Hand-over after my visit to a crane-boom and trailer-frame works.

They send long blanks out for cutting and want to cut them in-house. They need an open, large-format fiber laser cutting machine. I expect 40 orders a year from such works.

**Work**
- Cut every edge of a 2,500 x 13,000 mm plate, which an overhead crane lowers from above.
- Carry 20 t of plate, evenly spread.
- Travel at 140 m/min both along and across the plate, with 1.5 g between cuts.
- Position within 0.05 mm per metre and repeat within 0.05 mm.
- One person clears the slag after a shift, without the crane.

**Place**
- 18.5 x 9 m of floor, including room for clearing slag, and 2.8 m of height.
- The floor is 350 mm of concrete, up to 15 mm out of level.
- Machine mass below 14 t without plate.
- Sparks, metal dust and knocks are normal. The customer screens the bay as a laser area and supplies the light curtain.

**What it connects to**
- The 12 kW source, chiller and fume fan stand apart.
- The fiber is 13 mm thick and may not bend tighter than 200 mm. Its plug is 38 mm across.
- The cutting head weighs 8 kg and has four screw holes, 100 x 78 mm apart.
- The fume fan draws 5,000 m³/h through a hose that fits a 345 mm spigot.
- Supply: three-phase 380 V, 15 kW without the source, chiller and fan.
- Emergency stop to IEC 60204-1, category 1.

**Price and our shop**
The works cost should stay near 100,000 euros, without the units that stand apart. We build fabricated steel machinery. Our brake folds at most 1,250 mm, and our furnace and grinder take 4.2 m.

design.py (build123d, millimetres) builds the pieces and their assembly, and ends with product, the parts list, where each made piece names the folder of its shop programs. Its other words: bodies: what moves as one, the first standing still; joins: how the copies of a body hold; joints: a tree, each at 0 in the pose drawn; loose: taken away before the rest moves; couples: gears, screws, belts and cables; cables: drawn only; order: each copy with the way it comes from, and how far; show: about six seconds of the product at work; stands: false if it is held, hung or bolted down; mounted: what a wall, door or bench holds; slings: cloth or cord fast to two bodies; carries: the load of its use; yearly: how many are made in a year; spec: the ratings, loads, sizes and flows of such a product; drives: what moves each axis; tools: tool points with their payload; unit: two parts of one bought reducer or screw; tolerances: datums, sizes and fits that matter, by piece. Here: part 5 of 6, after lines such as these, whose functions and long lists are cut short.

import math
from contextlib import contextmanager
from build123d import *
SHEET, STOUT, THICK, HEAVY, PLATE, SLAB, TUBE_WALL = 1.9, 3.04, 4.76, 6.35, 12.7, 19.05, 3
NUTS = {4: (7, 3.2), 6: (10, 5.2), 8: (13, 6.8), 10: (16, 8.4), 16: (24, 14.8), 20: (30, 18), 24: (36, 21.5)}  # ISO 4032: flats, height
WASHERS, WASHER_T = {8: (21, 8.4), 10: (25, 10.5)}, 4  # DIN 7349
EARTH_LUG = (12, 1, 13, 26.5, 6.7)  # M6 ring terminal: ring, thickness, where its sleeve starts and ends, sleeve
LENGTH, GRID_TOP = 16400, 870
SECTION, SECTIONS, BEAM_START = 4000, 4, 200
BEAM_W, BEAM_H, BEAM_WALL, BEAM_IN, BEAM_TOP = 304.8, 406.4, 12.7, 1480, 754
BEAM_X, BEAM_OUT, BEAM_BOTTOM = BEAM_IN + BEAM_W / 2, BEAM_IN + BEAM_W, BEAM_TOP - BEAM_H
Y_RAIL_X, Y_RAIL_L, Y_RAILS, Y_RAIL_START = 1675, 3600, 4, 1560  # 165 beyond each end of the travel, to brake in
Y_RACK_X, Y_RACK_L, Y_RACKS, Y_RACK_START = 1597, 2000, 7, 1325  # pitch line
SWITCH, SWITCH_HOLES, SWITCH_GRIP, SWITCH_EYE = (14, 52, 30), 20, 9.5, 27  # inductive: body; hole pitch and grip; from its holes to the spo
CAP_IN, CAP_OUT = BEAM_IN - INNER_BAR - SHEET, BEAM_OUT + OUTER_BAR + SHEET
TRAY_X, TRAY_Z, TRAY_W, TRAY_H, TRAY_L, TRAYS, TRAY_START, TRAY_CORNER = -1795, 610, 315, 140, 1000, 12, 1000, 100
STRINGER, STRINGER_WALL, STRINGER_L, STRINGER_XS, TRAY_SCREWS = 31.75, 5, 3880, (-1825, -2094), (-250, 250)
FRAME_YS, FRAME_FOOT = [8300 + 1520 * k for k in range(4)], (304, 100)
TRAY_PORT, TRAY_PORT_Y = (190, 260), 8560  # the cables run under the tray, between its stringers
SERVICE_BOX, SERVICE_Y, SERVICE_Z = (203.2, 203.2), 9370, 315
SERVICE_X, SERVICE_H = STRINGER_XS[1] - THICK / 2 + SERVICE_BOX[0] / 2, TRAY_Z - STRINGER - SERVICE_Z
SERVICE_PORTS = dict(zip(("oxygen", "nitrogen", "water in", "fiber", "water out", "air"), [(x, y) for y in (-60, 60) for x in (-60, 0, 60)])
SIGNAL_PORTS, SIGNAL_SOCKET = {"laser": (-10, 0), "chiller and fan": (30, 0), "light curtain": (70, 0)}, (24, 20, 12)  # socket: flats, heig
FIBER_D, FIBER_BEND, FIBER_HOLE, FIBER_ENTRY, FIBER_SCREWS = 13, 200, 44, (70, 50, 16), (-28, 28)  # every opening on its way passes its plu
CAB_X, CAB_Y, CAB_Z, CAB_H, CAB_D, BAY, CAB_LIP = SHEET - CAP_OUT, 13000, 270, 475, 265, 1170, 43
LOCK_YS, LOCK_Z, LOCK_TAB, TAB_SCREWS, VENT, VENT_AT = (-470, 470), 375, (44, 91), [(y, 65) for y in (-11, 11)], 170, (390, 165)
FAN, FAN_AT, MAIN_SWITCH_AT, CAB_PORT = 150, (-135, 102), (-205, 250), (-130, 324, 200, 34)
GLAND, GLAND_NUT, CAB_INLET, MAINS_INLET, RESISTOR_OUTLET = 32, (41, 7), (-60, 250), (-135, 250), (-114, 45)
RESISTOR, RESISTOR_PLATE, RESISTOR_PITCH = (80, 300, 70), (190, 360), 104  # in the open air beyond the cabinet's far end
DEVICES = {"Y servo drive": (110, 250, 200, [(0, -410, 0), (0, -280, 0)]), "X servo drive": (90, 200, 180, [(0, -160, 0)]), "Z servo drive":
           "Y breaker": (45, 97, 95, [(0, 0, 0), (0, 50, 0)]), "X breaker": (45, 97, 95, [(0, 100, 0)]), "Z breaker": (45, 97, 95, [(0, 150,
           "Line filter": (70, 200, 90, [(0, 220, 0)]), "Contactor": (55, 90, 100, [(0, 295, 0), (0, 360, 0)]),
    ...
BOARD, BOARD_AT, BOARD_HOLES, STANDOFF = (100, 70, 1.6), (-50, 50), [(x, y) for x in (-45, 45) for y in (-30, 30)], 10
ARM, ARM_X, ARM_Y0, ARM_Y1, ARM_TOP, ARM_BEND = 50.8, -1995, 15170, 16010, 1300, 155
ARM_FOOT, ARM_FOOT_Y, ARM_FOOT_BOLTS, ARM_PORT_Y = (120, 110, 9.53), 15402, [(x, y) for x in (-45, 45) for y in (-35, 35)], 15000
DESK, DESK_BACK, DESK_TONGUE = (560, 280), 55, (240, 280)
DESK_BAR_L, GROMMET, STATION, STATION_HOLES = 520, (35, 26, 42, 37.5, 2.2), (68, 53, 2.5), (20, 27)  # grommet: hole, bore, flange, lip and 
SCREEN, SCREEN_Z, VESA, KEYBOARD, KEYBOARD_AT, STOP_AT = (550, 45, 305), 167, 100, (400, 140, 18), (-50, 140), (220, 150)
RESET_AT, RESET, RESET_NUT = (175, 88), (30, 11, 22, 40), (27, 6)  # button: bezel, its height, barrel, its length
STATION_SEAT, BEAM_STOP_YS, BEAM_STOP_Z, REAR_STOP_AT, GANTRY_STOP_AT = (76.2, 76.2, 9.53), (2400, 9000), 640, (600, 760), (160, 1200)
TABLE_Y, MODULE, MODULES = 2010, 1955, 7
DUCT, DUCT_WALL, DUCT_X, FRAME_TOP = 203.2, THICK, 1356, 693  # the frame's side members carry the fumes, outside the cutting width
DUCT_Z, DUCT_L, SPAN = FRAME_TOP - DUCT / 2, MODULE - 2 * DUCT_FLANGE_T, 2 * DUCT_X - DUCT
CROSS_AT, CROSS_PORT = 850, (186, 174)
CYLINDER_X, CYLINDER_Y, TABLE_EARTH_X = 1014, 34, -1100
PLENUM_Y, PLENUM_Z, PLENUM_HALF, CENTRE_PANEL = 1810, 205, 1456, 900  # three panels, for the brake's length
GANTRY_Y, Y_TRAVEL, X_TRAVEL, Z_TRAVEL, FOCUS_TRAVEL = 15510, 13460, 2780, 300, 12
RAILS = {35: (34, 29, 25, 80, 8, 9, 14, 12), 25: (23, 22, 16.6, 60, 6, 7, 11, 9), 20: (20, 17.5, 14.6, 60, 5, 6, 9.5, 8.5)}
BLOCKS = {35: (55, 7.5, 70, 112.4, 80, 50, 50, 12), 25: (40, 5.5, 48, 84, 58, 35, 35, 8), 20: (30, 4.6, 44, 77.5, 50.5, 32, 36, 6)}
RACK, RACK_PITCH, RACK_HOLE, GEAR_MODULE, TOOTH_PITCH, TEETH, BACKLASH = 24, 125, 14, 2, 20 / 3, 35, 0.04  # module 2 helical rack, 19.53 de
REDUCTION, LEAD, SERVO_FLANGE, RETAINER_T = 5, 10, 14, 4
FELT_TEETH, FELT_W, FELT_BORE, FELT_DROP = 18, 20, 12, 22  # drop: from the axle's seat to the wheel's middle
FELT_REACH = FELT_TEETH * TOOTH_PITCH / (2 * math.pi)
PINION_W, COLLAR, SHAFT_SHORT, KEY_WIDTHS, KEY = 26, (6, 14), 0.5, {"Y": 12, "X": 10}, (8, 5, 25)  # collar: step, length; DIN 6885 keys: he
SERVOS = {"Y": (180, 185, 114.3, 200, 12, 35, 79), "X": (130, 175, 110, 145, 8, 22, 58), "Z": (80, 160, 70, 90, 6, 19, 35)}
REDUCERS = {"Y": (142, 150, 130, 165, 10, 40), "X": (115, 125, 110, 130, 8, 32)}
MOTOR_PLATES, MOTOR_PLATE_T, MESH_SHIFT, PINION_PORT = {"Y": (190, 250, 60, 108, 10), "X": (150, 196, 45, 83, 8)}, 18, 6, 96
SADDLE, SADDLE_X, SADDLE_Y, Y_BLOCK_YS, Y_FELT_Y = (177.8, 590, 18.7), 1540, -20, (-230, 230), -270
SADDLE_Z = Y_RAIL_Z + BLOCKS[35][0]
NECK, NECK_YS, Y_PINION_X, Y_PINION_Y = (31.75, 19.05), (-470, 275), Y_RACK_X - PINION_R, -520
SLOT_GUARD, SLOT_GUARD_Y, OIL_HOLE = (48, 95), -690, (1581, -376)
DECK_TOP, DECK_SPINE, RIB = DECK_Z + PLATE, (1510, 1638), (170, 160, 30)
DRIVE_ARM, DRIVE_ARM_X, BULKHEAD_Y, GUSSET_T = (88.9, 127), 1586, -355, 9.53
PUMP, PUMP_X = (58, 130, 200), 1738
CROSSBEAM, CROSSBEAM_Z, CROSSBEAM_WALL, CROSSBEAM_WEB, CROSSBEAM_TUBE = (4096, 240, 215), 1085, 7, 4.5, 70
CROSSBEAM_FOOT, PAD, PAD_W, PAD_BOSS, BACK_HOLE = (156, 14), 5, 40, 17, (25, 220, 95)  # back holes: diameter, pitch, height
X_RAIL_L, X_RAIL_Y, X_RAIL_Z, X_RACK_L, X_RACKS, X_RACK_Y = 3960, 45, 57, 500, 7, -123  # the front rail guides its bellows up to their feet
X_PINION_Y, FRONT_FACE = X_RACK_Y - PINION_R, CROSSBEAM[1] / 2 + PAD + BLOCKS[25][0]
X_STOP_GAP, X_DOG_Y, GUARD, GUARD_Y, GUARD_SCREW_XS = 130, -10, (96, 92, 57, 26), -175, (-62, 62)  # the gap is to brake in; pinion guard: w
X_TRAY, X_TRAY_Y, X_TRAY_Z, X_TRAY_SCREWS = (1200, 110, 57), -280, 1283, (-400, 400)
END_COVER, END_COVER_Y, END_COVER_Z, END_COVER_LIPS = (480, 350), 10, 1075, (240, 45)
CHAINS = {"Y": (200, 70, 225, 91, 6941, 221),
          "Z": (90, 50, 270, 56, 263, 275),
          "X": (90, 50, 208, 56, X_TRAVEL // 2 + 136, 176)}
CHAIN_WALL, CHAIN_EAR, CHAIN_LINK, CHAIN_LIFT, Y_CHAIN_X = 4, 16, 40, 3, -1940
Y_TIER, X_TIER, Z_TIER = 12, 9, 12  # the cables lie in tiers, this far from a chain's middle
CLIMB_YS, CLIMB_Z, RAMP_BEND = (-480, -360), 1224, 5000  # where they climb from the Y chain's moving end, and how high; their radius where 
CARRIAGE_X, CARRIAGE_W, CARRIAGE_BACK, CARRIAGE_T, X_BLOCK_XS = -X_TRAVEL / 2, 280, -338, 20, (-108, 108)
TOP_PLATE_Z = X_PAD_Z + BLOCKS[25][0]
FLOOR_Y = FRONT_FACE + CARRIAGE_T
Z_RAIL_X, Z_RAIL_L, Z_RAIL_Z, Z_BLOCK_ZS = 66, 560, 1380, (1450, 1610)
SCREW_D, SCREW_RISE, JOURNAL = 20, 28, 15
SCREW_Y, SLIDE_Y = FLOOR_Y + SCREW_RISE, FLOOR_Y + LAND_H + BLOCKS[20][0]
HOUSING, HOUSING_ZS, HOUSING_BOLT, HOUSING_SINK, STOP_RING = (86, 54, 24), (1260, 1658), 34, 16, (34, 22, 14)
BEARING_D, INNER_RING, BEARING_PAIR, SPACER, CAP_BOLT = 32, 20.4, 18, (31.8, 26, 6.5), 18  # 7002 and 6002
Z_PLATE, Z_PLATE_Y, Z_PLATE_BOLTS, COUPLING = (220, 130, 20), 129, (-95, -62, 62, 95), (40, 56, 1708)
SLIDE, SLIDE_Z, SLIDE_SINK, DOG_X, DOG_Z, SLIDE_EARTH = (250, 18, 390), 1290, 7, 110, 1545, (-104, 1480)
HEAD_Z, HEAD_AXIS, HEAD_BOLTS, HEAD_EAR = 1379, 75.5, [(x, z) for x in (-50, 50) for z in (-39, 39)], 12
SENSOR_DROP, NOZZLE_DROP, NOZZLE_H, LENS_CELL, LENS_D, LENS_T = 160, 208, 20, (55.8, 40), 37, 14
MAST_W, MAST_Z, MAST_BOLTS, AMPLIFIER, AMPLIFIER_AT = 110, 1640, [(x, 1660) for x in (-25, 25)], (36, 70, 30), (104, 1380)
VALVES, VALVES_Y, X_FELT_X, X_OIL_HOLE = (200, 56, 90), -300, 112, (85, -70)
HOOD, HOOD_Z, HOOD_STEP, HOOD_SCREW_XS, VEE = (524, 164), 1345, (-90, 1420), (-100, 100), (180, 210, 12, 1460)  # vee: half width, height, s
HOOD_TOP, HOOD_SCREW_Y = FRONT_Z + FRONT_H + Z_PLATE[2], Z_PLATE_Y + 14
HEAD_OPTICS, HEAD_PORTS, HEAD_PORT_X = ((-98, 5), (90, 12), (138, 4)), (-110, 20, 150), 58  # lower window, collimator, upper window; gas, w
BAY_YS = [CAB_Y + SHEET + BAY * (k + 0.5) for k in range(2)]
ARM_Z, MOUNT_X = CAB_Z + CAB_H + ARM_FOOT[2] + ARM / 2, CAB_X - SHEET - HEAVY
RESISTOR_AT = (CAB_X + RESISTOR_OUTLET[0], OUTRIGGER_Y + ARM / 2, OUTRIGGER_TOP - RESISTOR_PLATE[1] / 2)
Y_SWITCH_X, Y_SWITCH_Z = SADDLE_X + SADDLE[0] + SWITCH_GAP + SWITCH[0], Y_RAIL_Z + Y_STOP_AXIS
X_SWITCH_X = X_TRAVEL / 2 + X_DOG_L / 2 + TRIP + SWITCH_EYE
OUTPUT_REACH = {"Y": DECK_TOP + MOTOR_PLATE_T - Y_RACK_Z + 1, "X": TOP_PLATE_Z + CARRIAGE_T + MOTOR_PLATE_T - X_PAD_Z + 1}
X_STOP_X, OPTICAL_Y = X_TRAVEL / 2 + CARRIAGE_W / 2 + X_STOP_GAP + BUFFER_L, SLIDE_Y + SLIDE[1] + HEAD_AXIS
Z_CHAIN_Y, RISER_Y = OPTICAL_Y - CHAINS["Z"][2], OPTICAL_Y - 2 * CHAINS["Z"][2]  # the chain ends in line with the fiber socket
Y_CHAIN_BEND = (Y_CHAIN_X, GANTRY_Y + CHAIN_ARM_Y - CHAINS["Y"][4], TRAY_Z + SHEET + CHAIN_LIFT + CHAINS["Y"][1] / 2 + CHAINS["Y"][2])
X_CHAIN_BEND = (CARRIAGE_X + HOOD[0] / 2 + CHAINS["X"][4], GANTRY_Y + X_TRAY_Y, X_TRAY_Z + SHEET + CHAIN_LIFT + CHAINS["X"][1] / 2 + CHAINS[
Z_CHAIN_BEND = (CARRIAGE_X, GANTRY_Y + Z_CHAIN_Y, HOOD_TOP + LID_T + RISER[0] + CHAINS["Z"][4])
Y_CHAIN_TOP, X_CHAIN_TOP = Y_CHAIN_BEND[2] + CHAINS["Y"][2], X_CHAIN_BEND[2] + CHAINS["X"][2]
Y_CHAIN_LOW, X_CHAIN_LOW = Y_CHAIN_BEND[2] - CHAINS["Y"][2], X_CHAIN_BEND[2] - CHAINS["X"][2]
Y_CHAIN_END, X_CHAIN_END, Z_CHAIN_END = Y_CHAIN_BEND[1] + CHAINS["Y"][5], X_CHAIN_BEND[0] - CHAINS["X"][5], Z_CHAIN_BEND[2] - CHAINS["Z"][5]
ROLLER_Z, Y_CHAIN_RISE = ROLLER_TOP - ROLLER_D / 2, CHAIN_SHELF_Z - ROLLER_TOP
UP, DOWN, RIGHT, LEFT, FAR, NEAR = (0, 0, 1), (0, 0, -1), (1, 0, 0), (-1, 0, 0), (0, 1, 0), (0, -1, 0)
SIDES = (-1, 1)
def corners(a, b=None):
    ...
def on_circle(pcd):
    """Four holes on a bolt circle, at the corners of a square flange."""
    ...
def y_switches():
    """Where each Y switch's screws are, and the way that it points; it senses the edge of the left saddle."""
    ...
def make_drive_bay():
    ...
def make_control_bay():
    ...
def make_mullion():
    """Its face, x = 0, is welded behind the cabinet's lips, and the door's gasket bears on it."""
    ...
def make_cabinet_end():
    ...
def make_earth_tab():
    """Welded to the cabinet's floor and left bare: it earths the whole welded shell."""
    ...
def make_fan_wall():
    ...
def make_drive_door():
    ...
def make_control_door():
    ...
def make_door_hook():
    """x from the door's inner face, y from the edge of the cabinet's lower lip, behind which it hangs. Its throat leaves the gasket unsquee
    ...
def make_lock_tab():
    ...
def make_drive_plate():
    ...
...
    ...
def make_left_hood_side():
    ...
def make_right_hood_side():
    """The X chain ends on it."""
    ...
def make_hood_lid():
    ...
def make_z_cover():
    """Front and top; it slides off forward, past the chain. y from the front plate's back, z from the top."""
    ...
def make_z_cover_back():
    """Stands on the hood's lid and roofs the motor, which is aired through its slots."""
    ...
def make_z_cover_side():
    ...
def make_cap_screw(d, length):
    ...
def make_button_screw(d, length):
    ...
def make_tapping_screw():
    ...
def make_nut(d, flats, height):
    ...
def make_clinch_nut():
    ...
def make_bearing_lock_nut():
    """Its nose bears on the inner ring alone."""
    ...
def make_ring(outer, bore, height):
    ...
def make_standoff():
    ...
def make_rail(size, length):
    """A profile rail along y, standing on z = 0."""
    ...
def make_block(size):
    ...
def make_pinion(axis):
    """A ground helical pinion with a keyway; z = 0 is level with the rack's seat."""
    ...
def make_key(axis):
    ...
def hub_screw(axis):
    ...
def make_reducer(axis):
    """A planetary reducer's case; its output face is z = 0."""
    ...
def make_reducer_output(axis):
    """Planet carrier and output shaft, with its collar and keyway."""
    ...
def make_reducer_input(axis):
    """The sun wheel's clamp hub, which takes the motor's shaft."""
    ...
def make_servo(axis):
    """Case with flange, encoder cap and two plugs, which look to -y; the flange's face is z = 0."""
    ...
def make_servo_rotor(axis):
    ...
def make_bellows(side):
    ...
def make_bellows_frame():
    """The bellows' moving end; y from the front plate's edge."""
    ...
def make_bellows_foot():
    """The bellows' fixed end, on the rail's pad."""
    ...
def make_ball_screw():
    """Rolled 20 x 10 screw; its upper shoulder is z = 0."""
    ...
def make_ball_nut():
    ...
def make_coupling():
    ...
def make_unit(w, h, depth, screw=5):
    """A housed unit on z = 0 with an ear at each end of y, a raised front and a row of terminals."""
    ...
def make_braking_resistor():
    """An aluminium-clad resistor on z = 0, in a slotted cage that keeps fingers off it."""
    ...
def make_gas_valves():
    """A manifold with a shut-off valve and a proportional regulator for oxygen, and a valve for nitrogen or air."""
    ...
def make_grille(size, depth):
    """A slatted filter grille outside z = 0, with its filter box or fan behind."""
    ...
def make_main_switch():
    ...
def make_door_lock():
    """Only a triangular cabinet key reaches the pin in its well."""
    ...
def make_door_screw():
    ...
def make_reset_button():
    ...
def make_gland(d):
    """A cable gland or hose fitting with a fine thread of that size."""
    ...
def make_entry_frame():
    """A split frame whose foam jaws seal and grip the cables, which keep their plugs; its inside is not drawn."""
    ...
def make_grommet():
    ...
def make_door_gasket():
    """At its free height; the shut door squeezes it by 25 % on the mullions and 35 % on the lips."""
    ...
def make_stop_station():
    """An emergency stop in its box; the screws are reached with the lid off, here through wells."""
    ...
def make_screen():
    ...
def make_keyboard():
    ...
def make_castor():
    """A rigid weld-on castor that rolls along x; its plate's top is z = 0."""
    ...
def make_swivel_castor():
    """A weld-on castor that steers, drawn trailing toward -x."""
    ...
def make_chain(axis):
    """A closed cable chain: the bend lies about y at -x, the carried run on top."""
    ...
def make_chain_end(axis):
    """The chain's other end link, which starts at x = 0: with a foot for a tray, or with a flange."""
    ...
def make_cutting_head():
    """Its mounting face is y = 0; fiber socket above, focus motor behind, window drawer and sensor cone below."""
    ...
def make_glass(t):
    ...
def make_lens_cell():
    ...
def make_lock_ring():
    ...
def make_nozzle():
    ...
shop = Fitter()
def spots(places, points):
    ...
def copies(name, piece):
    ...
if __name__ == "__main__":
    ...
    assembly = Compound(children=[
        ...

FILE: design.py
        *copies("Tray arm", make_tray_arm()),  # Tray arm
        *copies("X anchor tray", make_x_anchor_tray()),  # X anchor tray
        *copies("X tray", make_x_tray()),  # X tray
        *copies("X chain end", make_chain_end("X")),  # X chain end
        *copies("Top plate", make_top_plate()),  # Top plate
        *copies("X dog", make_x_dog()),  # X dog
        *copies("Pinion guard", make_pinion_guard()),  # Pinion guard
        *copies("Front plate", make_front_plate()),  # Front plate
        *copies("Spatter guard", make_spatter_guard()),  # Spatter guard
        *copies("X motor plate", make_x_motor_plate()),  # X motor plate
        *copies("X reducer output", make_reducer_output("X")),  # X reducer output
        *copies("X reducer", make_reducer("X")),  # X reducer
        *copies("X reducer input", make_reducer_input("X")),  # X reducer input
        *copies("X sleeve", make_x_sleeve()),  # X sleeve
        *copies("X key", make_key("X")),  # X key
        *copies("X pinion", make_pinion("X")),  # X pinion
        *copies("X retainer", make_ring(REDUCERS["X"][5] + 10, 10.5, RETAINER_T)),  # X retainer
        *copies("Thick washer 8", make_ring(*WASHERS[8], WASHER_T)),  # Thick washer 8
        *copies("X servo rotor", make_servo_rotor("X")),  # X servo rotor
        *copies("X servo", make_servo("X")),  # X servo
        *copies("Gas valves", make_gas_valves()),  # Gas valves
        *copies("Chain arm", make_chain_arm()),  # Chain arm
        *copies("Y chain", make_chain("Y")),  # Y chain
        *copies("Left bellows", make_bellows(-1)),  # Left bellows
        *copies("Right bellows", make_bellows(1)),  # Right bellows
        *copies("Bellows frame", make_bellows_frame()),  # Bellows frame
        *copies("Bellows foot", make_bellows_foot()),  # Bellows foot
        *copies("Top strip", make_top_strip()),  # Top strip
        *copies("Left end cover", make_left_end_cover()),  # Left end cover
        *copies("Right end cover", make_right_end_cover()),  # Right end cover
        *copies("Z rail", make_rail(20, Z_RAIL_L)),  # Z rail
        *copies("Z block", make_block(20)),  # Z block
        *copies("Ball screw", make_ball_screw()),  # Ball screw
        *copies("Ball nut", make_ball_nut()),  # Ball nut
        *copies("Nut bracket", make_nut_bracket()),  # Nut bracket
        *copies("Screw housing", make_screw_housing()),  # Screw housing
        *copies("Stop ring", make_ring(*STOP_RING)),  # Stop ring
        *copies("Floating bearing outer ring", make_ring(BEARING_D, INNER_RING + 0.1, BEARING_PAIR / 2)),  # Floating bearing outer ring
        *copies("Floating bearing inner ring", make_ring(INNER_RING, JOURNAL, BEARING_PAIR / 2)),  # Floating bearing inner ring
        *copies("Bearing spacer", make_bearing_spacer()),  # Bearing spacer
        *copies("Bearing cap", make_bearing_cap()),  # Bearing cap
        *copies("Thrust bearing outer ring", make_ring(BEARING_D, INNER_RING + 0.1, BEARING_PAIR / 2)),  # Thrust bearing outer ring
        *copies("Thrust bearing inner ring", make_ring(INNER_RING, JOURNAL, BEARING_PAIR / 2)),  # Thrust bearing inner ring
        *copies("Bearing lock nut", make_bearing_lock_nut()),  # Bearing lock nut
        *copies("Coupling", make_coupling()),  # Coupling
        *copies("Z motor plate", make_z_motor_plate()),  # Z motor plate
        *copies("Z servo rotor", make_servo_rotor("Z")),  # Z servo rotor
        *copies("Z servo", make_servo("Z")),  # Z servo
        *copies("Slide plate", make_slide_plate()),  # Slide plate
        *copies("Z dog", make_z_dog()),  # Z dog
        *copies("Chain mast", make_chain_mast()),  # Chain mast
        *copies("Z chain end", make_chain_end("Z")),  # Z chain end
        *copies("Lens cell", make_lens_cell()),  # Lens cell
        *copies("Focusing lens", make_glass(LENS_T)),  # Focusing lens
        *copies("Lower window", make_glass(HEAD_OPTICS[0][1])),  # Lower window
        *copies("Collimator", make_glass(HEAD_OPTICS[1][1])),  # Collimator
        *copies("Upper window", make_glass(HEAD_OPTICS[2][1])),  # Upper window
        *copies("Lock ring", make_lock_ring()),  # Lock ring
        *copies("Ceramic ring", make_ring(32, 10, NOZZLE_DROP - NOZZLE_H - SENSOR_DROP)),  # Ceramic ring
        *copies("Nozzle", make_nozzle()),  # Nozzle
        *copies("Cutting head", make_cutting_head()),  # Cutting head
        *copies("Height amplifier", make_unit(*AMPLIFIER)),  # Height amplifier
        *copies("Hood lid", make_hood_lid()),  # Hood lid
        *copies("Chain riser", make_chain_riser()),  # Chain riser
        *copies("Left hood side", make_left_hood_side()),  # Left hood side
        *copies("Clinch nut", make_clinch_nut()),  # Clinch nut
        *copies("Right hood side", make_right_hood_side()),  # Right hood side
        *copies("X chain", make_chain("X")),  # X chain
        *copies("Z chain", make_chain("Z")),  # Z chain
        *copies("Hood back", make_hood_back()),  # Hood back
        *copies("Z cover back", make_z_cover_back()),  # Z cover back
        *copies("Z cover", make_z_cover()),  # Z cover
        *copies("Z cover side", make_z_cover_side()),  # Z cover side
        *copies("Fan wall", make_fan_wall()),  # Fan wall
        *copies("Drive bay", make_drive_bay()),  # Drive bay
        *copies("Mullion", make_mullion()),  # Mullion
        *copies("Control bay", make_control_bay()),  # Control bay
        *copies("Cabinet end", make_cabinet_end()),  # Cabinet end
        *copies("Earth tab", make_earth_tab()),  # Earth tab
        *copies("Entry frame", make_entry_frame()),  # Entry frame
        *copies("Cable gland", make_gland(GLAND)),  # Cable gland
        *copies("Gland nut", make_nut(GLAND, *GLAND_NUT)),  # Gland nut
        *copies("Drive plate", make_drive_plate()),  # Drive plate
        *copies("Y servo drive", make_unit(*DEVICES["Y servo drive"][:3])),  # Y servo drive
        *copies("X servo drive", make_unit(*DEVICES["X servo drive"][:3])),  # X servo drive
        *copies("Z servo drive", make_unit(*DEVICES["Z servo drive"][:3])),  # Z servo drive
        *copies("Braking resistor", make_braking_resistor()),  # Braking resistor
        *copies("Y breaker", make_unit(*DEVICES["Y breaker"][:3])),  # Y breaker
        *copies("X breaker", make_unit(*DEVICES["X breaker"][:3])),  # X breaker
        *copies("Z breaker", make_unit(*DEVICES["Z breaker"][:3])),  # Z breaker
        *copies("Line filter", make_unit(*DEVICES["Line filter"][:3])),  # Line filter
        *copies("Contactor", make_unit(*DEVICES["Contactor"][:3])),  # Contactor
        *copies("Breaker", make_unit(*DEVICES["Breaker"][:3])),  # Breaker
        *copies("Control breaker", make_unit(*DEVICES["Control breaker"][:3])),  # Control breaker
        *copies("Control plate", make_control_plate()),  # Control plate
        *copies("Power supply", make_unit(*DEVICES["Power supply"][:3])),  # Power supply
        *copies("Safety relay", make_unit(*DEVICES["Safety relay"][:3])),  # Safety relay
        *copies("Bus coupler", make_unit(*DEVICES["Bus coupler"][:3])),  # Bus coupler
        *copies("Fuse module", make_unit(*DEVICES["Fuse module"][:3])),  # Fuse module
        *copies("Height controller", make_unit(*DEVICES["Height controller"][:3])),  # Height controller
        *copies("Industrial PC", make_unit(*DEVICES["Industrial PC"][:3])),  # Industrial PC
        *copies("Terminal row", make_unit(*DEVICES["Terminal row"][:3])),  # Terminal row
        *copies("Standoff", make_standoff()),  # Standoff
        *copies("Output board", make_output_board()),  # Output board
        *copies("Filter fan", make_grille(FAN, 50)),  # Filter fan
        *copies("Tapping screw", make_tapping_screw()),  # Tapping screw
        *copies("Main switch", make_main_switch()),  # Main switch
        *copies("Arm foot", make_arm_foot()),  # Arm foot
        *copies("Console arm", make_console_arm()),  # Console arm
        *copies("Desk", make_desk()),  # Desk
        *copies("Desk bar", make_desk_bar()),  # Desk bar
        *copies("Grommet", make_grommet()),  # Grommet
        *copies("Screen", make_screen()),  # Screen
        *copies("Keyboard", make_keyboard()),  # Keyboard
        *copies("Stop station", make_stop_station()),  # Stop station
        *copies("Reset button", make_reset_button()),  # Reset button
        *copies("Button nut", make_nut(RESET[2], *RESET_NUT)),  # Button nut
        *copies("Lock tab", make_lock_tab()),  # Lock tab
        *copies("Drive door", make_drive_door()),  # Drive door
        *copies("Door hook", make_door_hook()),  # Door hook
        *copies("Door gasket", make_door_gasket()),  # Door gasket
        *copies("Exhaust filter", make_grille(VENT, 20)),  # Exhaust filter
        *copies("Control door", make_control_door()),  # Control door
        *copies("Door lock", make_door_lock()),  # Door lock
        *copies("Door screw", make_door_screw()),  # Door screw
        *copies("Wide bin", make_wide_bin()),  # Wide bin
        *copies("Castor", make_castor()),  # Castor
        *copies("Swivel castor", make_swivel_castor()),  # Swivel castor
        *copies("Pull bar", make_pull_bar()),  # Pull bar
        *copies("Pull grip", make_pull_grip()),  # Pull grip
        *copies("Middle bin", make_middle_bin()),  # Middle bin
        *copies("Narrow bin", make_narrow_bin()),  # Narrow bin
        *copies("Button screw M4x8", make_button_screw(4, 8)),  # Button screw M4x8
        *copies("Button screw M5x8", make_button_screw(5, 8)),  # Button screw M5x8
        *copies("Button screw M5x12", make_button_screw(5, 12)),  # Button screw M5x12
        *copies("Button screw M6x8", make_button_screw(6, 8)),  # Button screw M6x8
        *copies("Button screw M6x12", make_button_screw(6, 12)),  # Button screw M6x12
        *copies("Button screw M6x16", make_button_screw(6, 16)),  # Button screw M6x16
        *copies("Button screw M8x35", make_button_screw(8, 35)),  # Button screw M8x35
        *copies("Nut M4", make_nut(4, *NUTS[4])),  # Nut M4
        *copies("Nut M6", make_nut(6, *NUTS[6])),  # Nut M6
        *copies("Nut M10", make_nut(10, *NUTS[10])),  # Nut M10
        *copies("Nut M16", make_nut(16, *NUTS[16])),  # Nut M16
        *copies("Nut M20", make_nut(20, *NUTS[20])),  # Nut M20
        *copies("Nut M24", make_nut(24, *NUTS[24])),  # Nut M24
        *copies("Screw M3x6", make_cap_screw(3, 6)),  # Screw M3x6
        *copies("Screw M4x10", make_cap_screw(4, 10)),  # Screw M4x10
        *copies("Screw M4x12", make_cap_screw(4, 12)),  # Screw M4x12
        *copies("Screw M4x16", make_cap_screw(4, 16)),  # Screw M4x16
        *copies("Screw M5x10", make_cap_screw(5, 10)),  # Screw M5x10
        *copies("Screw M5x12", make_cap_screw(5, 12)),  # Screw M5x12
        *copies("Screw M5x16", make_cap_screw(5, 16)),  # Screw M5x16
        *copies("Screw M5x20", make_cap_screw(5, 20)),  # Screw M5x20
        *copies("Screw M5x25", make_cap_screw(5, 25)),  # Screw M5x25
        *copies("Screw M6x12", make_cap_screw(6, 12)),  # Screw M6x12
        *copies("Screw M6x16", make_cap_screw(6, 16)),  # Screw M6x16
        *copies("Screw M6x20", make_cap_screw(6, 20)),  # Screw M6x20
        *copies("Screw M6x25", make_cap_screw(6, 25)),  # Screw M6x25
        *copies("Screw M6x30", make_cap_screw(6, 30)),  # Screw M6x30
        *copies("Screw M6x55", make_cap_screw(6, 55)),  # Screw M6x55
        *copies("Screw M8x20", make_cap_screw(8, 20)),  # Screw M8x20
        *copies("Screw M8x25", make_cap_screw(8, 25)),  # Screw M8x25
        *copies("Screw M8x30", make_cap_screw(8, 30)),  # Screw M8x30
        *copies("Screw M8x35", make_cap_screw(8, 35)),  # Screw M8x35
        *copies("Screw M8x60", make_cap_screw(8, 60)),  # Screw M8x60
        *copies("Screw M10x20", make_cap_screw(10, 20)),  # Screw M10x20
        *copies("Screw M10x25", make_cap_screw(10, 25)),  # Screw M10x25
        *copies("Screw M10x30", make_cap_screw(10, 30)),  # Screw M10x30
        *copies("Screw M10x35", make_cap_screw(10, 35)),  # Screw M10x35
        *copies("Screw M12x35", make_cap_screw(12, 35)),  # Screw M12x35
        *copies("Screw M16x60", make_cap_screw(16, 60)),  # Screw M16x60
    ])


# Cables and hoses: each is a run of corners, and a fourth number is a corner's radius.
# They are tied to the combs of the chains' ends and clipped along their way; ties, clips and plugs are not drawn

def cable(d, finish, *stretches):
    nodes = [(body, Vector(*p[:3]), p[3] if len(p) > 3 else 3.2 * d) for body, points in stretches for p in points]
    ways = [(b[1] - a[1]).normalized() for a, b in zip(nodes, nodes[1:])]
    through = []
    for (body, corner, radius), before, after in zip(nodes, [ways[0], *ways], [*ways, ways[-1]]):
        back = max(radius * math.tan(math.radians(before.get_angle(after)) / 2), 2 * (before != after))
        for point, way in ((corner - before * back, before), (corner + after * back, after)):
            if not through or (point - Vector(through[-1][1])).length > 1:
                through.append([body, [round(v, 1) for v in point], [round(v, 3) for v in way]])
    return {"d": d, "finish": finish, "through": through}


def on_gantry(*points):
    return "gantry", [(x, GANTRY_Y + y, *rest) for x, y, *rest in points]


def on_carriage(*points, body="carriage"):
    return body, [(CARRIAGE_X + x, GANTRY_Y + y, *rest) for x, y, *rest in points]


def terminal(name, copy=0, out=40, shift=0):
    """A point on a cabinet unit's top, that far out from the mounting plate."""
    _, h, _, units = DEVICES[name]
    bay, y, z = units[copy]
    return MOUNT_X - out, BAY_YS[bay] + y + shift, CAB_Z + CAB_H / 2 + z + h / 2


def under_tray(x, tier):
    """Along between the stringers, and up through the tray to the Y chain."""
    z = TRAY_Z - STRINGER / 2 + tier * 7
    return [(x, SERVICE_Y - 500, z, FIBER_BEND), (x, TRAY_PORT_Y + 80 + 25 * tier, z, 200), (x, TRAY_PORT_Y - 140, Y_CHAIN_LOW + tier * Y_TIER, 200)]


def from_cabinet(start, x, tier, *points):
    """Up from a unit, over its neighbours, and out through the port in the fan wall; then to the Y chain, unless other points follow."""
    lane, high = under_tray(x, tier), CAB_Z + CAB_H - 45 + 8 * tier
    return "bed", [start, (*start[:2], high), (x, CAB_Y + 55, high), (x, CAB_Y + 55, lane[0][2]), *(points or lane)]


def from_service_box(port, x, tier, radius):
    (u, v), lane = SERVICE_PORTS[port], under_tray(x, tier)
    start = (SERVICE_X + u, SERVICE_Y + v, SERVICE_Z - 30)
    return "bed", [start, (*start[:2], lane[0][2], radius), *lane]


def through_y_chain(x, tier, radius=50):
    """Round the bend, along over the rollers, and out of the moving end."""
    r, low, high = CHAINS["Y"][2] - tier * Y_TIER, Y_CHAIN_LOW + tier * Y_TIER, Y_CHAIN_TOP - tier * Y_TIER
    run = [(x, FRAME_YS[-1], high, RAMP_BEND), (x, GANTRY_Y + CLIMB_YS[0], high + Y_CHAIN_RISE, radius)]
    return ("bed", [(x, Y_CHAIN_END + CHAIN_LINK, low)]), ("gantry", [(x, Y_CHAIN_BEND[1] - r, low, r), (x, Y_CHAIN_BEND[1] - r, high, r), *run])


def y_lane(lane):
    return Y_CHAIN_X - 40 - 1.3 * lane


def through_x_chain(lane, tier):
    y, r = X_TRAY_Y + lane, CHAINS["X"][2] + tier * X_TIER
    low, high, bend = X_CHAIN_LOW - tier * X_TIER, X_CHAIN_TOP + tier * X_TIER, X_CHAIN_BEND[0] - CARRIAGE_X + r
    return on_gantry((X_CHAIN_END - CHAIN_LINK, y, low)), on_carriage((bend, y, low, r), (bend, y, high, r))


def to_hood(lane, tier, radius):
    """Through the Y chain, over the arm into the X tray, and through the X chain."""
    x = y_lane(lane)
    over_arm = on_gantry((x, X_TRAY_Y + lane, X_CHAIN_LOW - tier * X_TIER, radius))
    return *through_y_chain(x, tier, radius), over_arm, *through_x_chain(lane, tier)


def in_hood(lane, tier, x, *radius):
    return x, X_TRAY_Y + lane, X_CHAIN_TOP + tier * X_TIER, *radius


def over_z_chain(x, tier=0):
    r = CHAINS["Z"][2] + tier * Z_TIER
    return on_carriage((x, Z_CHAIN_Y - r, Z_CHAIN_BEND[2] + r, r), (x, Z_CHAIN_Y + r, Z_CHAIN_BEND[2] + r, r))


def on_slide(x, *points, tier=0, radius=30):
    """Down from the Z chain's end, in lane x."""
    return on_carriage((x, Z_CHAIN_Y + CHAINS["Z"][2] + tier * Z_TIER, Z_CHAIN_END - CHAIN_LINK - 40, radius), *points, body="slide")


def up_to_z_chain(lane, tier, x, z_tier=0):
    """A bow inside the hood, from the X chain's end to lane x of the Z chain."""
    y, low = Z_CHAIN_Y - CHAINS["Z"][2] - z_tier * Z_TIER, X_CHAIN_TOP - 20
    return on_carriage(in_hood(lane, tier, HOOD[0] / 2 - 40), (x, y, low)), over_z_chain(x, z_tier)


def to_head_port(lane, port):
    x, y, z = 100 + 12 * port, OPTICAL_Y, HEAD_Z + HEAD_PORTS[port]
    return on_slide(lane, (x, y, HEAD_Z + 330), (x, y, z), (HEAD_PORT_X, y, z), tier=-1)


def servo_plug(axis, encoder):
    """How far a motor's power or encoder plug stands from its axis, and how high over its flange."""
    size, length = SERVOS[axis][:2]
    return (0.3 * size + 20, length - 15) if encoder else (size / 2 + 20, length - 55)


def along_ledge(d, out):
    """Across to the right side, on the crossbeam's rear foot."""
    return [(x, -CROSSBEAM[1] / 2 - out, CROSSBEAM_Z + CROSSBEAM_FOOT[1] + d / 2 + 0.2) for x in (-1400, 1400)]


def y_motor_cable(side, encoder):
    (out, rise), x, d = servo_plug("Y", encoder), Y_CHAIN_X + 45 + 16 * side, 7 if encoder else 12
    tier, z, run = 2 * encoder - 1, DECK_TOP + MOTOR_PLATE_T + REDUCERS["Y"][1] + rise, -220 + 30 * side
    start, way = terminal("Y servo drive", side > 0, MOUNT_X - x, 15 * tier), along_ledge(d, 8 + 11 * encoder) if side > 0 else []
    plug = on_gantry(*[(x, y, CLIMB_Z - tier * Y_TIER) for y in (CLIMB_YS[1], run)], (-1750, run, z), *way, (side * Y_PINION_X, -250, z), (side * Y_PINION_X, Y_PINION_Y + out, z))
    return cable(d, BLACK_CABLE, from_cabinet(start, x, tier), *through_y_chain(x, tier), plug)


def carriage_cable(d, finish, start, lane, tier, *rest):
    return cable(d, finish, from_cabinet(start, y_lane(lane), tier), *to_hood(lane, tier, 50), *rest)


def hose(d, finish, port, lane, tier, *rest):
    return cable(d, finish, from_service_box(port, y_lane(lane), tier, 40), *to_hood(lane, tier, 80), *rest)


def x_motor_cable(encoder):
    (out, rise), lane, tier = servo_plug("X", encoder), 18, 2 * encoder - 1
    z = TOP_PLATE_Z + CARRIAGE_T + MOTOR_PLATE_T + REDUCERS["X"][1] + rise
    plug = on_carriage(in_hood(lane, tier, 190 + 15 * tier), (190 + 15 * tier, X_PINION_Y, z), (out, X_PINION_Y, z))
    return carriage_cable(7 if encoder else 10, GREEN_CABLE if encoder else ORANGE_CABLE, terminal("X servo drive", 0, 150, 15 * tier), lane, tier, plug)


def past_z_plate(lane, tier, x, *points):
    """Forward through the gap beside the Z motor's plate."""
    z = HOOD_TOP - Z_PLATE[2] / 2
    return on_carriage(in_hood(lane, tier, x + 90), (x + 90, -100, z), (x, 60, z), (x, SCREW_Y, z, 24), *points)


def z_motor_cable(encoder):
    (out, rise), lane, tier, x = servo_plug("Z", encoder), 6, 2 * encoder - 1, 125 - 10 * encoder
    plug = past_z_plate(lane, tier, x, (x, SCREW_Y, HOOD_TOP + rise), (out, SCREW_Y, HOOD_TOP + rise))
    return carriage_cable(7 if encoder else 8, GREEN_CABLE if encoder else ORANGE_CABLE, terminal("Z servo drive", 0, 140, 15 * tier), lane, tier, plug)


def fiber():
    """One bend turns it up through the hood's lid into the Z chain, from whose end it runs straight into its socket."""
    r = FIBER_BEND
    entry = in_hood(30, 1, HOOD[0] / 2 - 26, r)
    socket_end = on_carriage((0, OPTICAL_Y, HEAD_Z + 285), body="slide")
    return cable(FIBER_D, "yellow plastic", from_service_box("fiber", y_lane(30), 1, r), *to_hood(30, 1, r), on_carriage(entry, (0, RISER_Y, entry[2], r)), over_z_chain(0), socket_end)

def oil_lines():
    """From the pump to the three felt wheels, with metered branches to the Y and X blocks."""
    (hole_x, hole_y), lane, felt_z, over = OIL_HOLE, -37.5, SADDLE_Z - 6, DECK_TOP + DRIVE_ARM[1] + 25

    def outlet(rise):
        return [(-PUMP_X, y, DECK_TOP + rise) for y in (Y_PINION_Y + PUMP[1] / 2, hole_y)]

    def to_felt(side):
        return [(side * hole_x, hole_y, z) for z in (DECK_TOP + 40, felt_z)] + [(side * (Y_RACK_X - FELT_REACH + 3), SADDLE_Y + Y_FELT_Y - 7, felt_z)]

    def to_y_blocks(side):
        tee, port_x, z, ends = SADDLE_Z + 8, Y_RAIL_X - 28, SADDLE_Z - 12, [SADDLE_Y + y - BLOCKS[35][3] / 2 for y in Y_BLOCK_YS]
        runs = ([(hole_x, hole_y, tee), (port_x, hole_y, tee), (port_x, hole_y + 35, z), (port_x, ends[0], z)],
                [(port_x, hole_y + 45, z), (port_x - 16, hole_y + 60, z), (port_x - 16, ends[1] - 50, z), (port_x, ends[1] - 20, z), (port_x, ends[1], z)])
        return [on_gantry(*[(side * x, y, height) for x, y, height in run]) for run in runs]

    def to_x_blocks():
        (x, y), z, end, front, low = X_OIL_HOLE, TOP_PLATE_Z - 8, X_BLOCK_XS[1] - BLOCKS[25][3] / 2, FRONT_FACE - 10, CROSSBEAM_Z + X_RAIL_Z
        trunk = [(X_FELT_X, X_RACK_Y - FELT_REACH, 1450), (x + 20, y, 1440), (x, y, 1410), (x, y, z), (x, 12, z), (0, 12, z), (0, front, z), (0, front, low)]
        return [on_carriage(*run) for run in (trunk, [(s * end, X_RAIL_Y, z) for s in SIDES], [(s * end, front, low) for s in SIDES])]

    left = [(-PUMP_X, hole_y, over), (-hole_x, hole_y, over)]
    right = [(-PUMP_X, hole_y, 1150), (-PUMP_X, -250, 1150), *along_ledge(4, 27), (Y_PINION_X, -250, 1150), (Y_PINION_X, hole_y, 1150)]
    to_tray = [(-PUMP_X, hole_y, 1175), (-PUMP_X, -300, 1175), (-1850, -300, 1175), (-1850, X_TRAY_Y + lane, X_CHAIN_LOW - X_TIER)]
    x_felt = [in_hood(lane, 1, 160), *[(x, X_RACK_Y - FELT_REACH, z) for x, z in ((160, 1560), (X_FELT_X, 1450), (X_FELT_X, TOP_PLATE_Z + 12))]]
    return [cable(4, OIL_LINE, on_gantry(*outlet(40), *left, *to_felt(-1))), cable(4, OIL_LINE, on_gantry(*outlet(60), *right, *to_felt(1))),
            cable(4, OIL_LINE, on_gantry(*outlet(80), *to_tray), *through_x_chain(lane, 1), on_carriage(*x_felt)),
            *[cable(4, OIL_LINE, run) for run in (*to_y_blocks(-1), *to_y_blocks(1), *to_x_blocks())]]


def to_lug(k):
    """The last two corners of a wire that ends in that earth lug."""
    *_, end, sleeve = EARTH_LUG
    return [tuple(p) for p in spots([shop.places["Earth lug"][k]], [(0, end + 50, sleeve / 2 + 1), (0, end, sleeve / 2)])]


def gantry_cable(d, start, x, tier, *points):
    return cable(d, GREY_CABLE, from_cabinet(start, x, tier), *through_y_chain(x, tier), on_gantry((x, CLIMB_YS[1], CLIMB_Z - tier * Y_TIER), *points))


def from_inlet(start, place, *points):
    """From a unit in the cabinet out through one of the four places in the fan wall's gland."""
    x, z = (a + b + c for a, b, c in zip((CAB_X, CAB_Z), CAB_INLET, corners(4.5)[place]))
    return "bed", [start, (*start[:2], CAB_Z + CAB_H - 50), (x, CAB_Y + 85, CAB_Z + CAB_H - 50), (x, CAB_Y + 85, z), (x, CAB_Y - 70, z), *points]


def y_switch_cables():
    """Down the left beam, and round its ends."""
    wall, x, lines = -BEAM_OUT - 16, SWITCH[0] / 2 - Y_SWITCH_X, []
    for k, ((y, way), end) in enumerate(zip(y_switches(), (BEAM_START - 35, LENGTH - BEAM_START + 35))):
        drop, level = CAB_Y - 110 - 30 * k, 375 + 10 * k
        points = [(wall, drop, level + 60), (wall, drop, level), (wall, end, level), (wall, end, Y_SWITCH_Z - 60), (x, end, Y_SWITCH_Z), (x, y - 10 * way, Y_SWITCH_Z)]
        lines.append(cable(5, GREY_CABLE, from_inlet(terminal("Bus coupler"), 2 + k, *points)))
    return lines


def signal_cables():
    """From the cabinet under the tray to the sockets for laser source, chiller, fume fan and light curtain."""
    runs = (("laser", 8, terminal("Terminal row", 0, 20, 130), -2031, 1), ("chiller and fan", 6, terminal("Bus coupler", 0, 30, 30), -2031, -1), ("light curtain", 6, terminal("Safety relay", 0, 45, 10), -1866, 1))
    lines = []
    for port, d, start, x, tier in runs:
        (u, v), z = SIGNAL_PORTS[port], under_tray(x, tier)[0][2]
        end = SERVICE_X + u, SERVICE_Y + v
        lines.append(cable(d, GREY_CABLE, from_cabinet(start, x, tier, (x, SERVICE_Y + 400, z), (*end, z), (*end, SERVICE_Z))))
    return lines


def stop_cables():
    """Both channels run through all stations: one loop along the bed, and one over the gantry."""
    relay, half, (y, z), lane = terminal("Safety relay", 0, 45, -10), STATION[0] / 2, REAR_STOP_AT, -1866
    left, right, wall, low = 25 - CAP_IN, BEAM_OUT + STATION_SEAT[2] + 25, BEAM_IN - 12, 300
    cross_y, under, tray_z = TABLE_Y + CROSS_AT - DUCT / 2 + 8, DUCT_Z - DUCT / 2 - 6, under_tray(lane, -1)[0][2]
    near, far = BEAM_STOP_YS
    bed = [from_cabinet(relay, lane, -1, (lane, TRAY_START + 130, tray_z), (lane, TRAY_START + 130, low), (left, TRAY_START + 130, low), (left, y, low), (left, y, z - half)),
           ("bed", [(left, y + 15, z - half), (left, y + 15, low - 10), (-wall, PLENUM_Y - 100, low - 10), (-wall, cross_y, low - 10), (-wall, cross_y, under), (wall, cross_y, under),
                    (wall, cross_y, low), (right, cross_y, low), (right, near, low), (right, near, BEAM_STOP_Z - half)]),
           ("bed", [(x, v, BEAM_STOP_Z) for x, v in ((right, near + half), (right, near + 70), (BEAM_OUT + 4, near + 130), (BEAM_OUT + 4, far - 130), (right, far - 70), (right, far - half))])]
    x, front, top = CROSSBEAM[0] / 2 + SHEET - GANTRY_STOP_AT[0], END_COVER_Y + END_COVER[0] / 2, CROSSBEAM_Z + CROSSBEAM[2]

    def to_station(side, shift):
        return [(side * x + shift, v, height) for v, height in ((-72, top + 40), (front - 45, top + 40), (front - 45, GANTRY_STOP_AT[1]), (front, GANTRY_STOP_AT[1]))]

    over_beam = [(s * (x - 240), -72, top + 3) for s in SIDES]
    return [*[cable(5, GREY_CABLE, run) for run in bed], gantry_cable(5, relay, Y_CHAIN_X + 45, -1, (-x - 3, -250, top - 45), (-x - 3, -170, top + 40), *to_station(-1, -3)[1:]),
            cable(5, GREY_CABLE, on_gantry(*to_station(-1, 3)[::-1], *over_beam, *to_station(1, 0)))]


def table_lines():
    """Air, the dampers' bus and the earth run along the left beam's inner wall, and branch off under each cross duct."""
    wall, under, turn = 10 - BEAM_IN, DUCT_Z - DUCT / 2 - 6, SERVICE_Y - 200
    faces = [TABLE_Y + k * MODULE + CROSS_AT - DUCT / 2 for k in range(MODULES)]
    x, y, over = SERVICE_X + SERVICE_PORTS["air"][0], SERVICE_Y + SERVICE_PORTS["air"][1], TRAY_Z - STRINGER / 2
    lines = [cable(10, AIR_HOSE, ("bed", [(x, y, SERVICE_Z - 30), (x, y, over), (x, turn, over), (x, turn, 320), (wall, turn, 320), (wall, turn, under - 15)]))]
    for d, finish, start, place, z in ((7, GREY_CABLE, terminal("Bus coupler"), 0, under - 30), (5, EARTH_WIRE, terminal("Terminal row", 0, 35, -100), 1, under - 45)):
        y = CAB_Y - 170 - 15 * place
        lines.append(cable(d, finish, from_inlet(start, place, (-BEAM_OUT - 70, y, 320), (wall, y, 320), (wall, y, z))))
    for d, finish, z, inset, port in ((10, AIR_HOSE, under - 15, 32, 110), (7, GREY_CABLE, under - 30, 20, 60)):
        lines.append(cable(d, finish, ("bed", [(wall, faces[0] + inset, z), (wall, faces[-1] + inset, z)])))
        for y in faces:
            end = (CYLINDER_X + port, y - CYLINDER_Y)
            lines.append(cable(6, finish, ("bed", [(wall, y + inset, z), (wall + 40, y + inset, under), (end[0], y + inset, under), (*end, under), (*end, DUCT_Z - 13)])))
    lines.append(cable(5, EARTH_WIRE, ("bed", [(wall, y - 5, under - 45) for y in (faces[0], faces[-1])])))
    return lines + [cable(5, EARTH_WIRE, ("bed", [(wall, y - 5, under - 45), (wall + 40, y - 5, under), (TABLE_EARTH_X, y - 5, under), *to_lug(k)])) for k, y in enumerate(faces)]


def resistor_cable(k, high):
    """From a Y amplifier along the cabinet, out through its far end, and up into the resistor's cage."""
    start, side, end = terminal("Y servo drive", k, 180 + 10 * k), SIDES[k], BAY_YS[1] + BAY / 2
    (x, y, z), low = RESISTOR_AT, CAB_Z + RESISTOR_OUTLET[1]
    cage = x + side * (RESISTOR_PITCH / 2 + 28), y + HEAVY + 35
    return cable(7, BLACK_CABLE, ("bed", [start, (*start[:2], high), (start[0], end - 140, high), (x + 4.5 * side, end - 55, high - 80), (x + 4.5 * side, end - 55, low),
                                          (x + 4.5 * side, cage[1], low), (*cage, low), (*cage, z - RESISTOR[1] / 2)]))


def cabinet_wiring():
    high, board = CAB_Z + CAB_H - 25, (MOUNT_X - STANDOFF - 10, BAY_YS[1] + BOARD_AT[0], CAB_Z + CAB_H / 2 + BOARD_AT[1] + BOARD[1] / 2)
    switch, fan = (CAB_X + MAIN_SWITCH_AT[0], CAB_Y + 70, CAB_Z + MAIN_SWITCH_AT[1] + 11), (CAB_X + FAN_AT[0], CAB_Y + 25, CAB_Z + FAN_AT[1] + FAN / 2 - 16)
    amplifiers, earth_bar = [("Z servo drive", 0), ("X servo drive", 0), ("Y servo drive", 1), ("Y servo drive", 0)], terminal("Terminal row", 0, 45, -100)

    def daisy_chain(start, out):
        stops = [start, *[terminal(*amplifier, out) for amplifier in amplifiers]]
        return [(5, a, b) for a, b in zip(stops, stops[1:])]

    branches = [(("Z breaker", 0), 9), (("X breaker", 0), 9), (("Y breaker", 1), 12), (("Y breaker", 0), 12)]
    fused = [terminal("Safety relay"), terminal("Bus coupler"), terminal("Height controller", 0, 20), terminal("Industrial PC"), terminal("Terminal row", 0, 40, 130), fan]
    links = [(14, switch, terminal("Breaker")), (14, terminal("Breaker", 0, 60, 15), terminal("Contactor", 1, 40, -15)), (14, terminal("Contactor", 1, 70, 20), terminal("Contactor", 0, 70, -20)),
             (14, terminal("Contactor", 0, 30, 10), terminal("Line filter", 0, 40, -15)), *[(12, terminal("Line filter", 0, 70, 20), terminal(*breaker, 25)) for breaker, _ in branches],
             *[(d, terminal(*breaker, 75), terminal(*amplifier, 100)) for (breaker, d), amplifier in zip(branches, amplifiers)],
             (7, terminal("Breaker", 0, 20, -15), terminal("Control breaker", 0, 20, 10)), (7, terminal("Control breaker", 0, 55), terminal("Power supply")),
             (9, terminal("Power supply", 0, 90), terminal("Fuse module", 0, 95)), *[(5, terminal("Fuse module", 0, 15 + 10 * k), end) for k, end in enumerate(fused)],
             (5, terminal("Safety relay", 0, 90), board), (5, terminal("Safety relay", 0, 20), terminal("Bus coupler", 0, 20, -30)), (6, terminal("Bus coupler", 0, 30, 20), terminal("Terminal row", 0, 20, 130)),
             (5, terminal("Safety relay", 0, 80), terminal("Contactor", 1, 20)), (5, terminal("Safety relay", 0, 70), terminal("Contactor", 0, 55)), (5, terminal("Safety relay", 0, 60), terminal("Terminal row", 0, 30, -15)),
             (5, terminal("Bus coupler", 0, 20), board), (5, board, terminal("Z servo drive", 0, 15)), (5, board, terminal("Terminal row", 0, 30, 130)),
             (5, terminal("Industrial PC", 0, 70), terminal("Bus coupler", 0, 55)), (5, terminal("Industrial PC", 0, 20), terminal("Height controller", 0, 30, 40)),
             *daisy_chain(terminal("Bus coupler", 0, 55), 55), *daisy_chain(terminal("Safety relay", 0, 30), 30), *daisy_chain(terminal("Safety relay", 0, 100), 120),
             *daisy_chain(terminal("Fuse module", 0, 75), 75)]
    x, z = CAB_X + MAINS_INLET[0], CAB_Z + MAINS_INLET[1]
    mains = cable(16, BLACK_CABLE, ("bed", [(x, CAB_Y - 60, z), (x, CAB_Y + 60, z), (switch[0] + 11, CAB_Y + 60, z)]))
    runs = (([(x, CAB_Y - 60, z), (x, CAB_Y + 40, z)], earth_bar), ([earth_bar], terminal("Line filter", 0, 55)))  # the first is the mains cable's own earth core
    earths = [cable(5, EARTH_WIRE, ("bed", [*a, (*a[-1][:2], high), (*b[:2], high), b])) for a, b in runs]
    for lug in (to_lug(-2), to_lug(-1)):
        loop = [(lug[0][0] + 45, y, CAB_Z + 250) for y in (earth_bar[1], lug[0][1])]
        earths.append(cable(5, EARTH_WIRE, ("bed", [earth_bar, (*earth_bar[:2], CAB_Z + 250), *loop, *lug])))
    shell = to_lug(MODULES + 1)
    earths.append(cable(6, EARTH_WIRE, ("bed", [earth_bar, (*earth_bar[:2], CAB_Z + 180), (shell[0][0], earth_bar[1], CAB_Z + 180), (*shell[0][:2], CAB_Z + 180), *shell])))
    return [mains, *earths, *[resistor_cable(k, high) for k in range(2)], *[cable(d, BLACK_CABLE, ("bed", [a, (*a[:2], high), (*b[:2], high), b])) for d, a, b in links]]


def console_cables():
    def up_the_arm(start, shift):
        x, low, high = ARM_X + shift, CAB_Z + CAB_H - 45, CAB_Z + CAB_H + 90
        return [start, (*start[:2], low), (x, ARM_PORT_Y, low), (x, ARM_PORT_Y, high), (x, ARM_PORT_Y + 70, high), (x, ARM_Y0 - 30, ARM_Z), (x, ARM_Y1, ARM_Z, ARM_BEND)]

    def on_desk(*points):
        return [(ARM_X + x, ARM_Y1 + y, ARM_TOP + z) for x, y, z in points]

    (x, y), screen_foot = STOP_AT, SCREEN_Z - SCREEN[2] / 2
    return [cable(8, BLACK_CABLE, ("bed", [*up_the_arm(terminal("Industrial PC", 0, 60), -5), *on_desk((-5, 0, -60), (-5, -8, screen_foot))])),
            cable(4, BLACK_CABLE, ("bed", on_desk((-150, KEYBOARD_AT[1] - KEYBOARD[1] / 2, 10), (-150, SCREEN[1] + 20 - DESK_BACK, 10), (-150, SCREEN[1] / 2 - DESK_BACK, screen_foot)))),
            cable(6, BLACK_CABLE, ("bed", [*up_the_arm(terminal("Safety relay", 0, 100), 5), *on_desk((5, 0, -60), (0, 4, 20), (x, 40, 17), (x, y - STATION[0] / 2, 17))])),
            cable(4, BLACK_CABLE, ("bed", on_desk((x, y - STATION[0] / 2, 8), (x, 70, 8), (x + 75, 70, 8), (x + 75, 70, -60), (*RESET_AT, -60), (*RESET_AT, STOUT - RESET[3]))))]


def machine_cables():
    coupler, valve_top, switch_z = terminal("Bus coupler"), TOP_PLATE_Z + CARRIAGE_T + VALVES[2], CROSSBEAM_Z + CROSSBEAM[2] + SWITCH[0] / 2
    switch_x, (upper, _), (lower, _) = X_SWITCH_X + 10, *z_switches()
    amplifier, z_switch_y = (AMPLIFIER_AT[0], SLIDE_Y + SLIDE[1] + 18), FLOOR_Y + SWITCH[0] / 2

    def to_valve(lane, tier, x, z=valve_top):
        return on_carriage(in_hood(lane, tier, x), (x, VALVES_Y, z))

    return [fiber(), *[y_motor_cable(side, encoder) for side in SIDES for encoder in (0, 1)], *[run(encoder) for run in (x_motor_cable, z_motor_cable) for encoder in (0, 1)],
            hose(10, "blue plastic", "oxygen", -18, 1, to_valve(-18, 1, -62)), hose(10, "black plastic", "nitrogen", -18, -1, to_valve(-18, -1, 0)),
            cable(10, AIR_HOSE, on_carriage((62, VALVES_Y, valve_top), (62, VALVES_Y, 1620), (13, RISER_Y - 45, 1700), (13, RISER_Y + Z_TIER, 1750)), over_z_chain(13, -1), to_head_port(13, 0)),
            *[hose(8, finish, port, -6, tier, *up_to_z_chain(-6, tier, x, -1), to_head_port(x, k)) for finish, port, tier, x, k in (("blue plastic", "water in", 1, 24, 1), ("red plastic", "water out", -1, 34, 2))],
            carriage_cable(7, GREY_CABLE, coupler, 30, -1, *up_to_z_chain(30, -1, -32), on_slide(-32, (-20, amplifier[1] + 10, HEAD_Z + 320), (-20, amplifier[1] + 10, HEAD_Z + 215))),
            carriage_cable(6, GREY_CABLE, terminal("Height controller", 0, 35), -30, 1, *up_to_z_chain(-30, 1, -23), on_slide(-23, (*amplifier, HEAD_Z + 330), (*amplifier, AMPLIFIER_AT[1] + AMPLIFIER[1] / 2))),
            carriage_cable(5, EARTH_WIRE, terminal("Terminal row", 0, 45, -15), -37.5, -1, *up_to_z_chain(-37.5, -1, -32, -1), on_slide(-32, (SLIDE_EARTH[0], amplifier[1], HEAD_Z + 330), tier=-1),
                           ("slide", to_lug(MODULES))),
            cable(4, BLACK_CABLE, on_carriage((*amplifier, AMPLIFIER_AT[1] - AMPLIFIER[1] / 2), (*amplifier, HEAD_Z - 140), (70, OPTICAL_Y, HEAD_Z - 140), (31, OPTICAL_Y, HEAD_Z - 140), body="slide")),
            carriage_cable(8, GREY_CABLE, terminal("Terminal row", 0, 45, 130), -30, -1, to_valve(-30, -1, 92, valve_top - 55)),
            cable(5, GREY_CABLE, on_carriage((92, VALVES_Y + 18, valve_top - 55), (92, VALVES_Y + 18, 1560), (225, -100, HOOD_TOP - 10), (135, 60, HOOD_TOP - 10), (135, z_switch_y, HOOD_TOP - 10, 8), (DOG_X, z_switch_y, upper + 10))),
            cable(5, GREY_CABLE, on_carriage((DOG_X + 8, z_switch_y, upper + 10), (DOG_X + 8, z_switch_y, upper + 30, 7), (133, z_switch_y, upper + 30, 7), (133, z_switch_y, lower - 30, 7), (DOG_X + 8, z_switch_y, lower - 30, 7), (DOG_X + 8, z_switch_y, lower - 10))),
            gantry_cable(5, coupler, Y_CHAIN_X + 14, 1, (-1880, -200, switch_z + 20), (-1750, -65, switch_z), (-switch_x - 90, -65, switch_z), (-switch_x - 40, X_DOG_Y, switch_z), (-switch_x, X_DOG_Y, switch_z)),
            gantry_cable(5, coupler, Y_CHAIN_X + 14, -1, (-1880, -190, switch_z + 10), (-1780, -80, switch_z + 12), (-1700, -80, switch_z), (switch_x + 50, -80, switch_z), (switch_x + 50, X_DOG_Y, switch_z), (switch_x, X_DOG_Y, switch_z)),
            gantry_cable(6, coupler, Y_CHAIN_X + 45, 1, (Y_CHAIN_X + 45, -290, 1200), (-PUMP_X, -290, 1200), (-PUMP_X, Y_PINION_Y + 35, 1200), (-PUMP_X, Y_PINION_Y + 35, DECK_TOP + 0.75 * PUMP[2])),
            *oil_lines(), *y_switch_cables(), *signal_cables(), *stop_cables(), *table_lines(), *cabinet_wiring(), *console_cables()]


# Materials and finishes

S355, S235, DC01, ALUMINIUM = "structural steel S355", "mild steel S235", "steel DC01", "aluminium 6061-T6"
BLACK, GREY, WHITE, BLUE, ZINC = "#1c1c1c paint", "#4a4846 paint", "#d8d6d6 paint", "#2f4a94 paint", "zinc steel"
ORANGE_CABLE, GREEN_CABLE, GREY_CABLE, BLACK_CABLE, AIR_HOSE = "orange rubber", "green rubber", "grey rubber", "black rubber", "#4090d0 plastic"
EARTH_WIRE, OIL_LINE = "#90b020 plastic", "#d8d0a0 plastic"
PITCHES = {3: 0.5, 4: 0.7, 5: 0.8, 6: 1, 8: 1.25, 10: 1.5, 12: 1.75, 20: 2.5, 24: 3}
FASTENERS = {"Screw": "ISO4762", "Button screw": "ISO7380", "Bolt": "ISO4017", "Nut": "ISO4032", "Thin nut": "ISO4035"}
AMPLIFIER_STOPS = "quick stop input, safe torque off, dynamic brake"
DEVICE_NAMES = {"Y servo drive": (f"fieldbus amplifier 400 V 5 kW, 16.5 A, 42 A peak, {AMPLIFIER_STOPS}", 4500), "X servo drive": (f"fieldbus amplifier 400 V 1.3 kW, 5.4 A, 14 A peak, {AMPLIFIER_STOPS}", 2400),
                "Z servo drive": (f"fieldbus amplifier 400 V 750 W, 3.5 A, 8.5 A peak, {AMPLIFIER_STOPS}", 1500), "Braking resistor": ("braking resistor 32 ohm 1000 W, aluminium clad, in a guard cage", 2400),
                "Y breaker": ("circuit breaker 3 x 400 V 20 A", 350), "X breaker": ("circuit breaker 3 x 400 V 10 A", 350), "Z breaker": ("circuit breaker 3 x 400 V 6 A", 350),
                "Line filter": ("line filter 3 x 400 V 36 A", 1500), "Contactor": ("contactor 3 x 400 V 38 A, coil 24 V 5 W", 600), "Breaker": ("circuit breaker 3 x 400 V 32 A", 380),
                "Control breaker": ("circuit breaker 2 x 400 V 6 A", 250), "Power supply": ("power supply 400 V to 24 V 20 A", 1500), "Fuse module": ("electronic fuse module 24 V, 8 channels of 1 to 6 A", 200),
                "Safety relay": ("two-channel safety relay 24 V 3 W, monitored reset, 3 instant contacts and 3 delayed by 0.5 s", 400),
                "Bus coupler": ("fieldbus terminal 24 V, 32 in, 16 out, 2 analogue out, 2 analogue in, laser gate output", 400),
                "Height controller": ("capacitive height controller 24 V 10 W", 700), "Industrial PC": ("industrial PC with bus master 24 V 60 W", 2600), "Terminal row": ("terminal strip with earth bar", 600)}
RACK_SET = f"helical rack set, module 2: racks of {Y_RACK_L} and {X_RACK_L}, pinions of {TEETH} teeth, felt oiling pinions of {FELT_TEETH} on M8 axles"


def made(material, finish, *names, **more):
    return {name: {"folder": name.lower().replace(" ", "_"), "material": material, "finish": finish, **more} for name in names}


def unit(what, *parts):
    """A bought unit's pieces: name, material, finish, grams, and the threads of each."""
    return {name: {"bought": what, "material": material, "finish": finish, "grams": grams, **({"threads": sum(threads, [])} if threads else {})} for name, material, finish, grams, *threads in parts}


def thread(male, d, way, length, points=((0, 0, 0),), pitch=None):
    return [{"male": male, "d": d, "pitch": pitch or PITCHES[d], "from": list(p), "to": list(Vector(p) + Vector(way) * length)} for p in points]


def clamp_threads(d, length, seats):
    return thread(False, d, NEAR, length, [(x, -0.75, z) for x, _, z in seats])


def guide(axis, size, length, grams_a_metre, block_grams):
    """The blocks have wipers and steel scrapers. The pump oils those of Y and X; those of Z, like the ball nut, carry their own store of oil."""
    holes = thread(False, RAILS[size][4], DOWN, BLOCKS[size][7], [(x, y, BLOCKS[size][0]) for x, y in block_holes(size)])
    return unit(f"preloaded profile rail guide size {size}, {length} long", (f"{axis} rail", "bearing steel", "steel", grams_a_metre * length // 1000), (f"{axis} block", "bearing steel", "steel", block_grams, holes))


def rack_drive(axis, rating, rack_l, motor_grams, reducer_grams):
    (size, length, _, pcd, screw, shaft), (_, _, _, motor_pcd, motor_screw, _, _) = REDUCERS[axis], SERVOS[axis]
    flanges = thread(False, screw, UP, 20, [(x, y, 0) for x, y in on_circle(pcd)]), thread(False, motor_screw, DOWN, 26, [(x, y, length) for x, y in on_circle(motor_pcd)])
    return {**unit(RACK_SET, (f"{axis} rack", "hardened steel", "steel", 4 * rack_l), (f"{axis} pinion", "hardened steel", "steel", 650)),
            **unit(f"planetary reducer size {size}, 5:1", (f"{axis} reducer", "steel", "#303236 paint", 0.65 * reducer_grams, *flanges),
                   (f"{axis} reducer output", "steel", "steel", 0.3 * reducer_grams, thread(False, 10, UP, 24, [(0, 0, SHAFT_SHORT - OUTPUT_REACH[axis])])),
                   (f"{axis} reducer input", "steel", "steel", 0.05 * reducer_grams, clamp_threads(6, 15, [hub_screw(axis)]))),
            **unit(f"parallel key DIN 6885 B {KEY_WIDTHS[axis]} x {KEY[0]} x {KEY[2]}", (f"{axis} key", "steel C45", "steel", 17)),
            **unit(f"shaft end washer for a {shaft} shaft", (f"{axis} retainer", "steel", "blackened steel", 50)), **servo(axis, rating, motor_grams)}
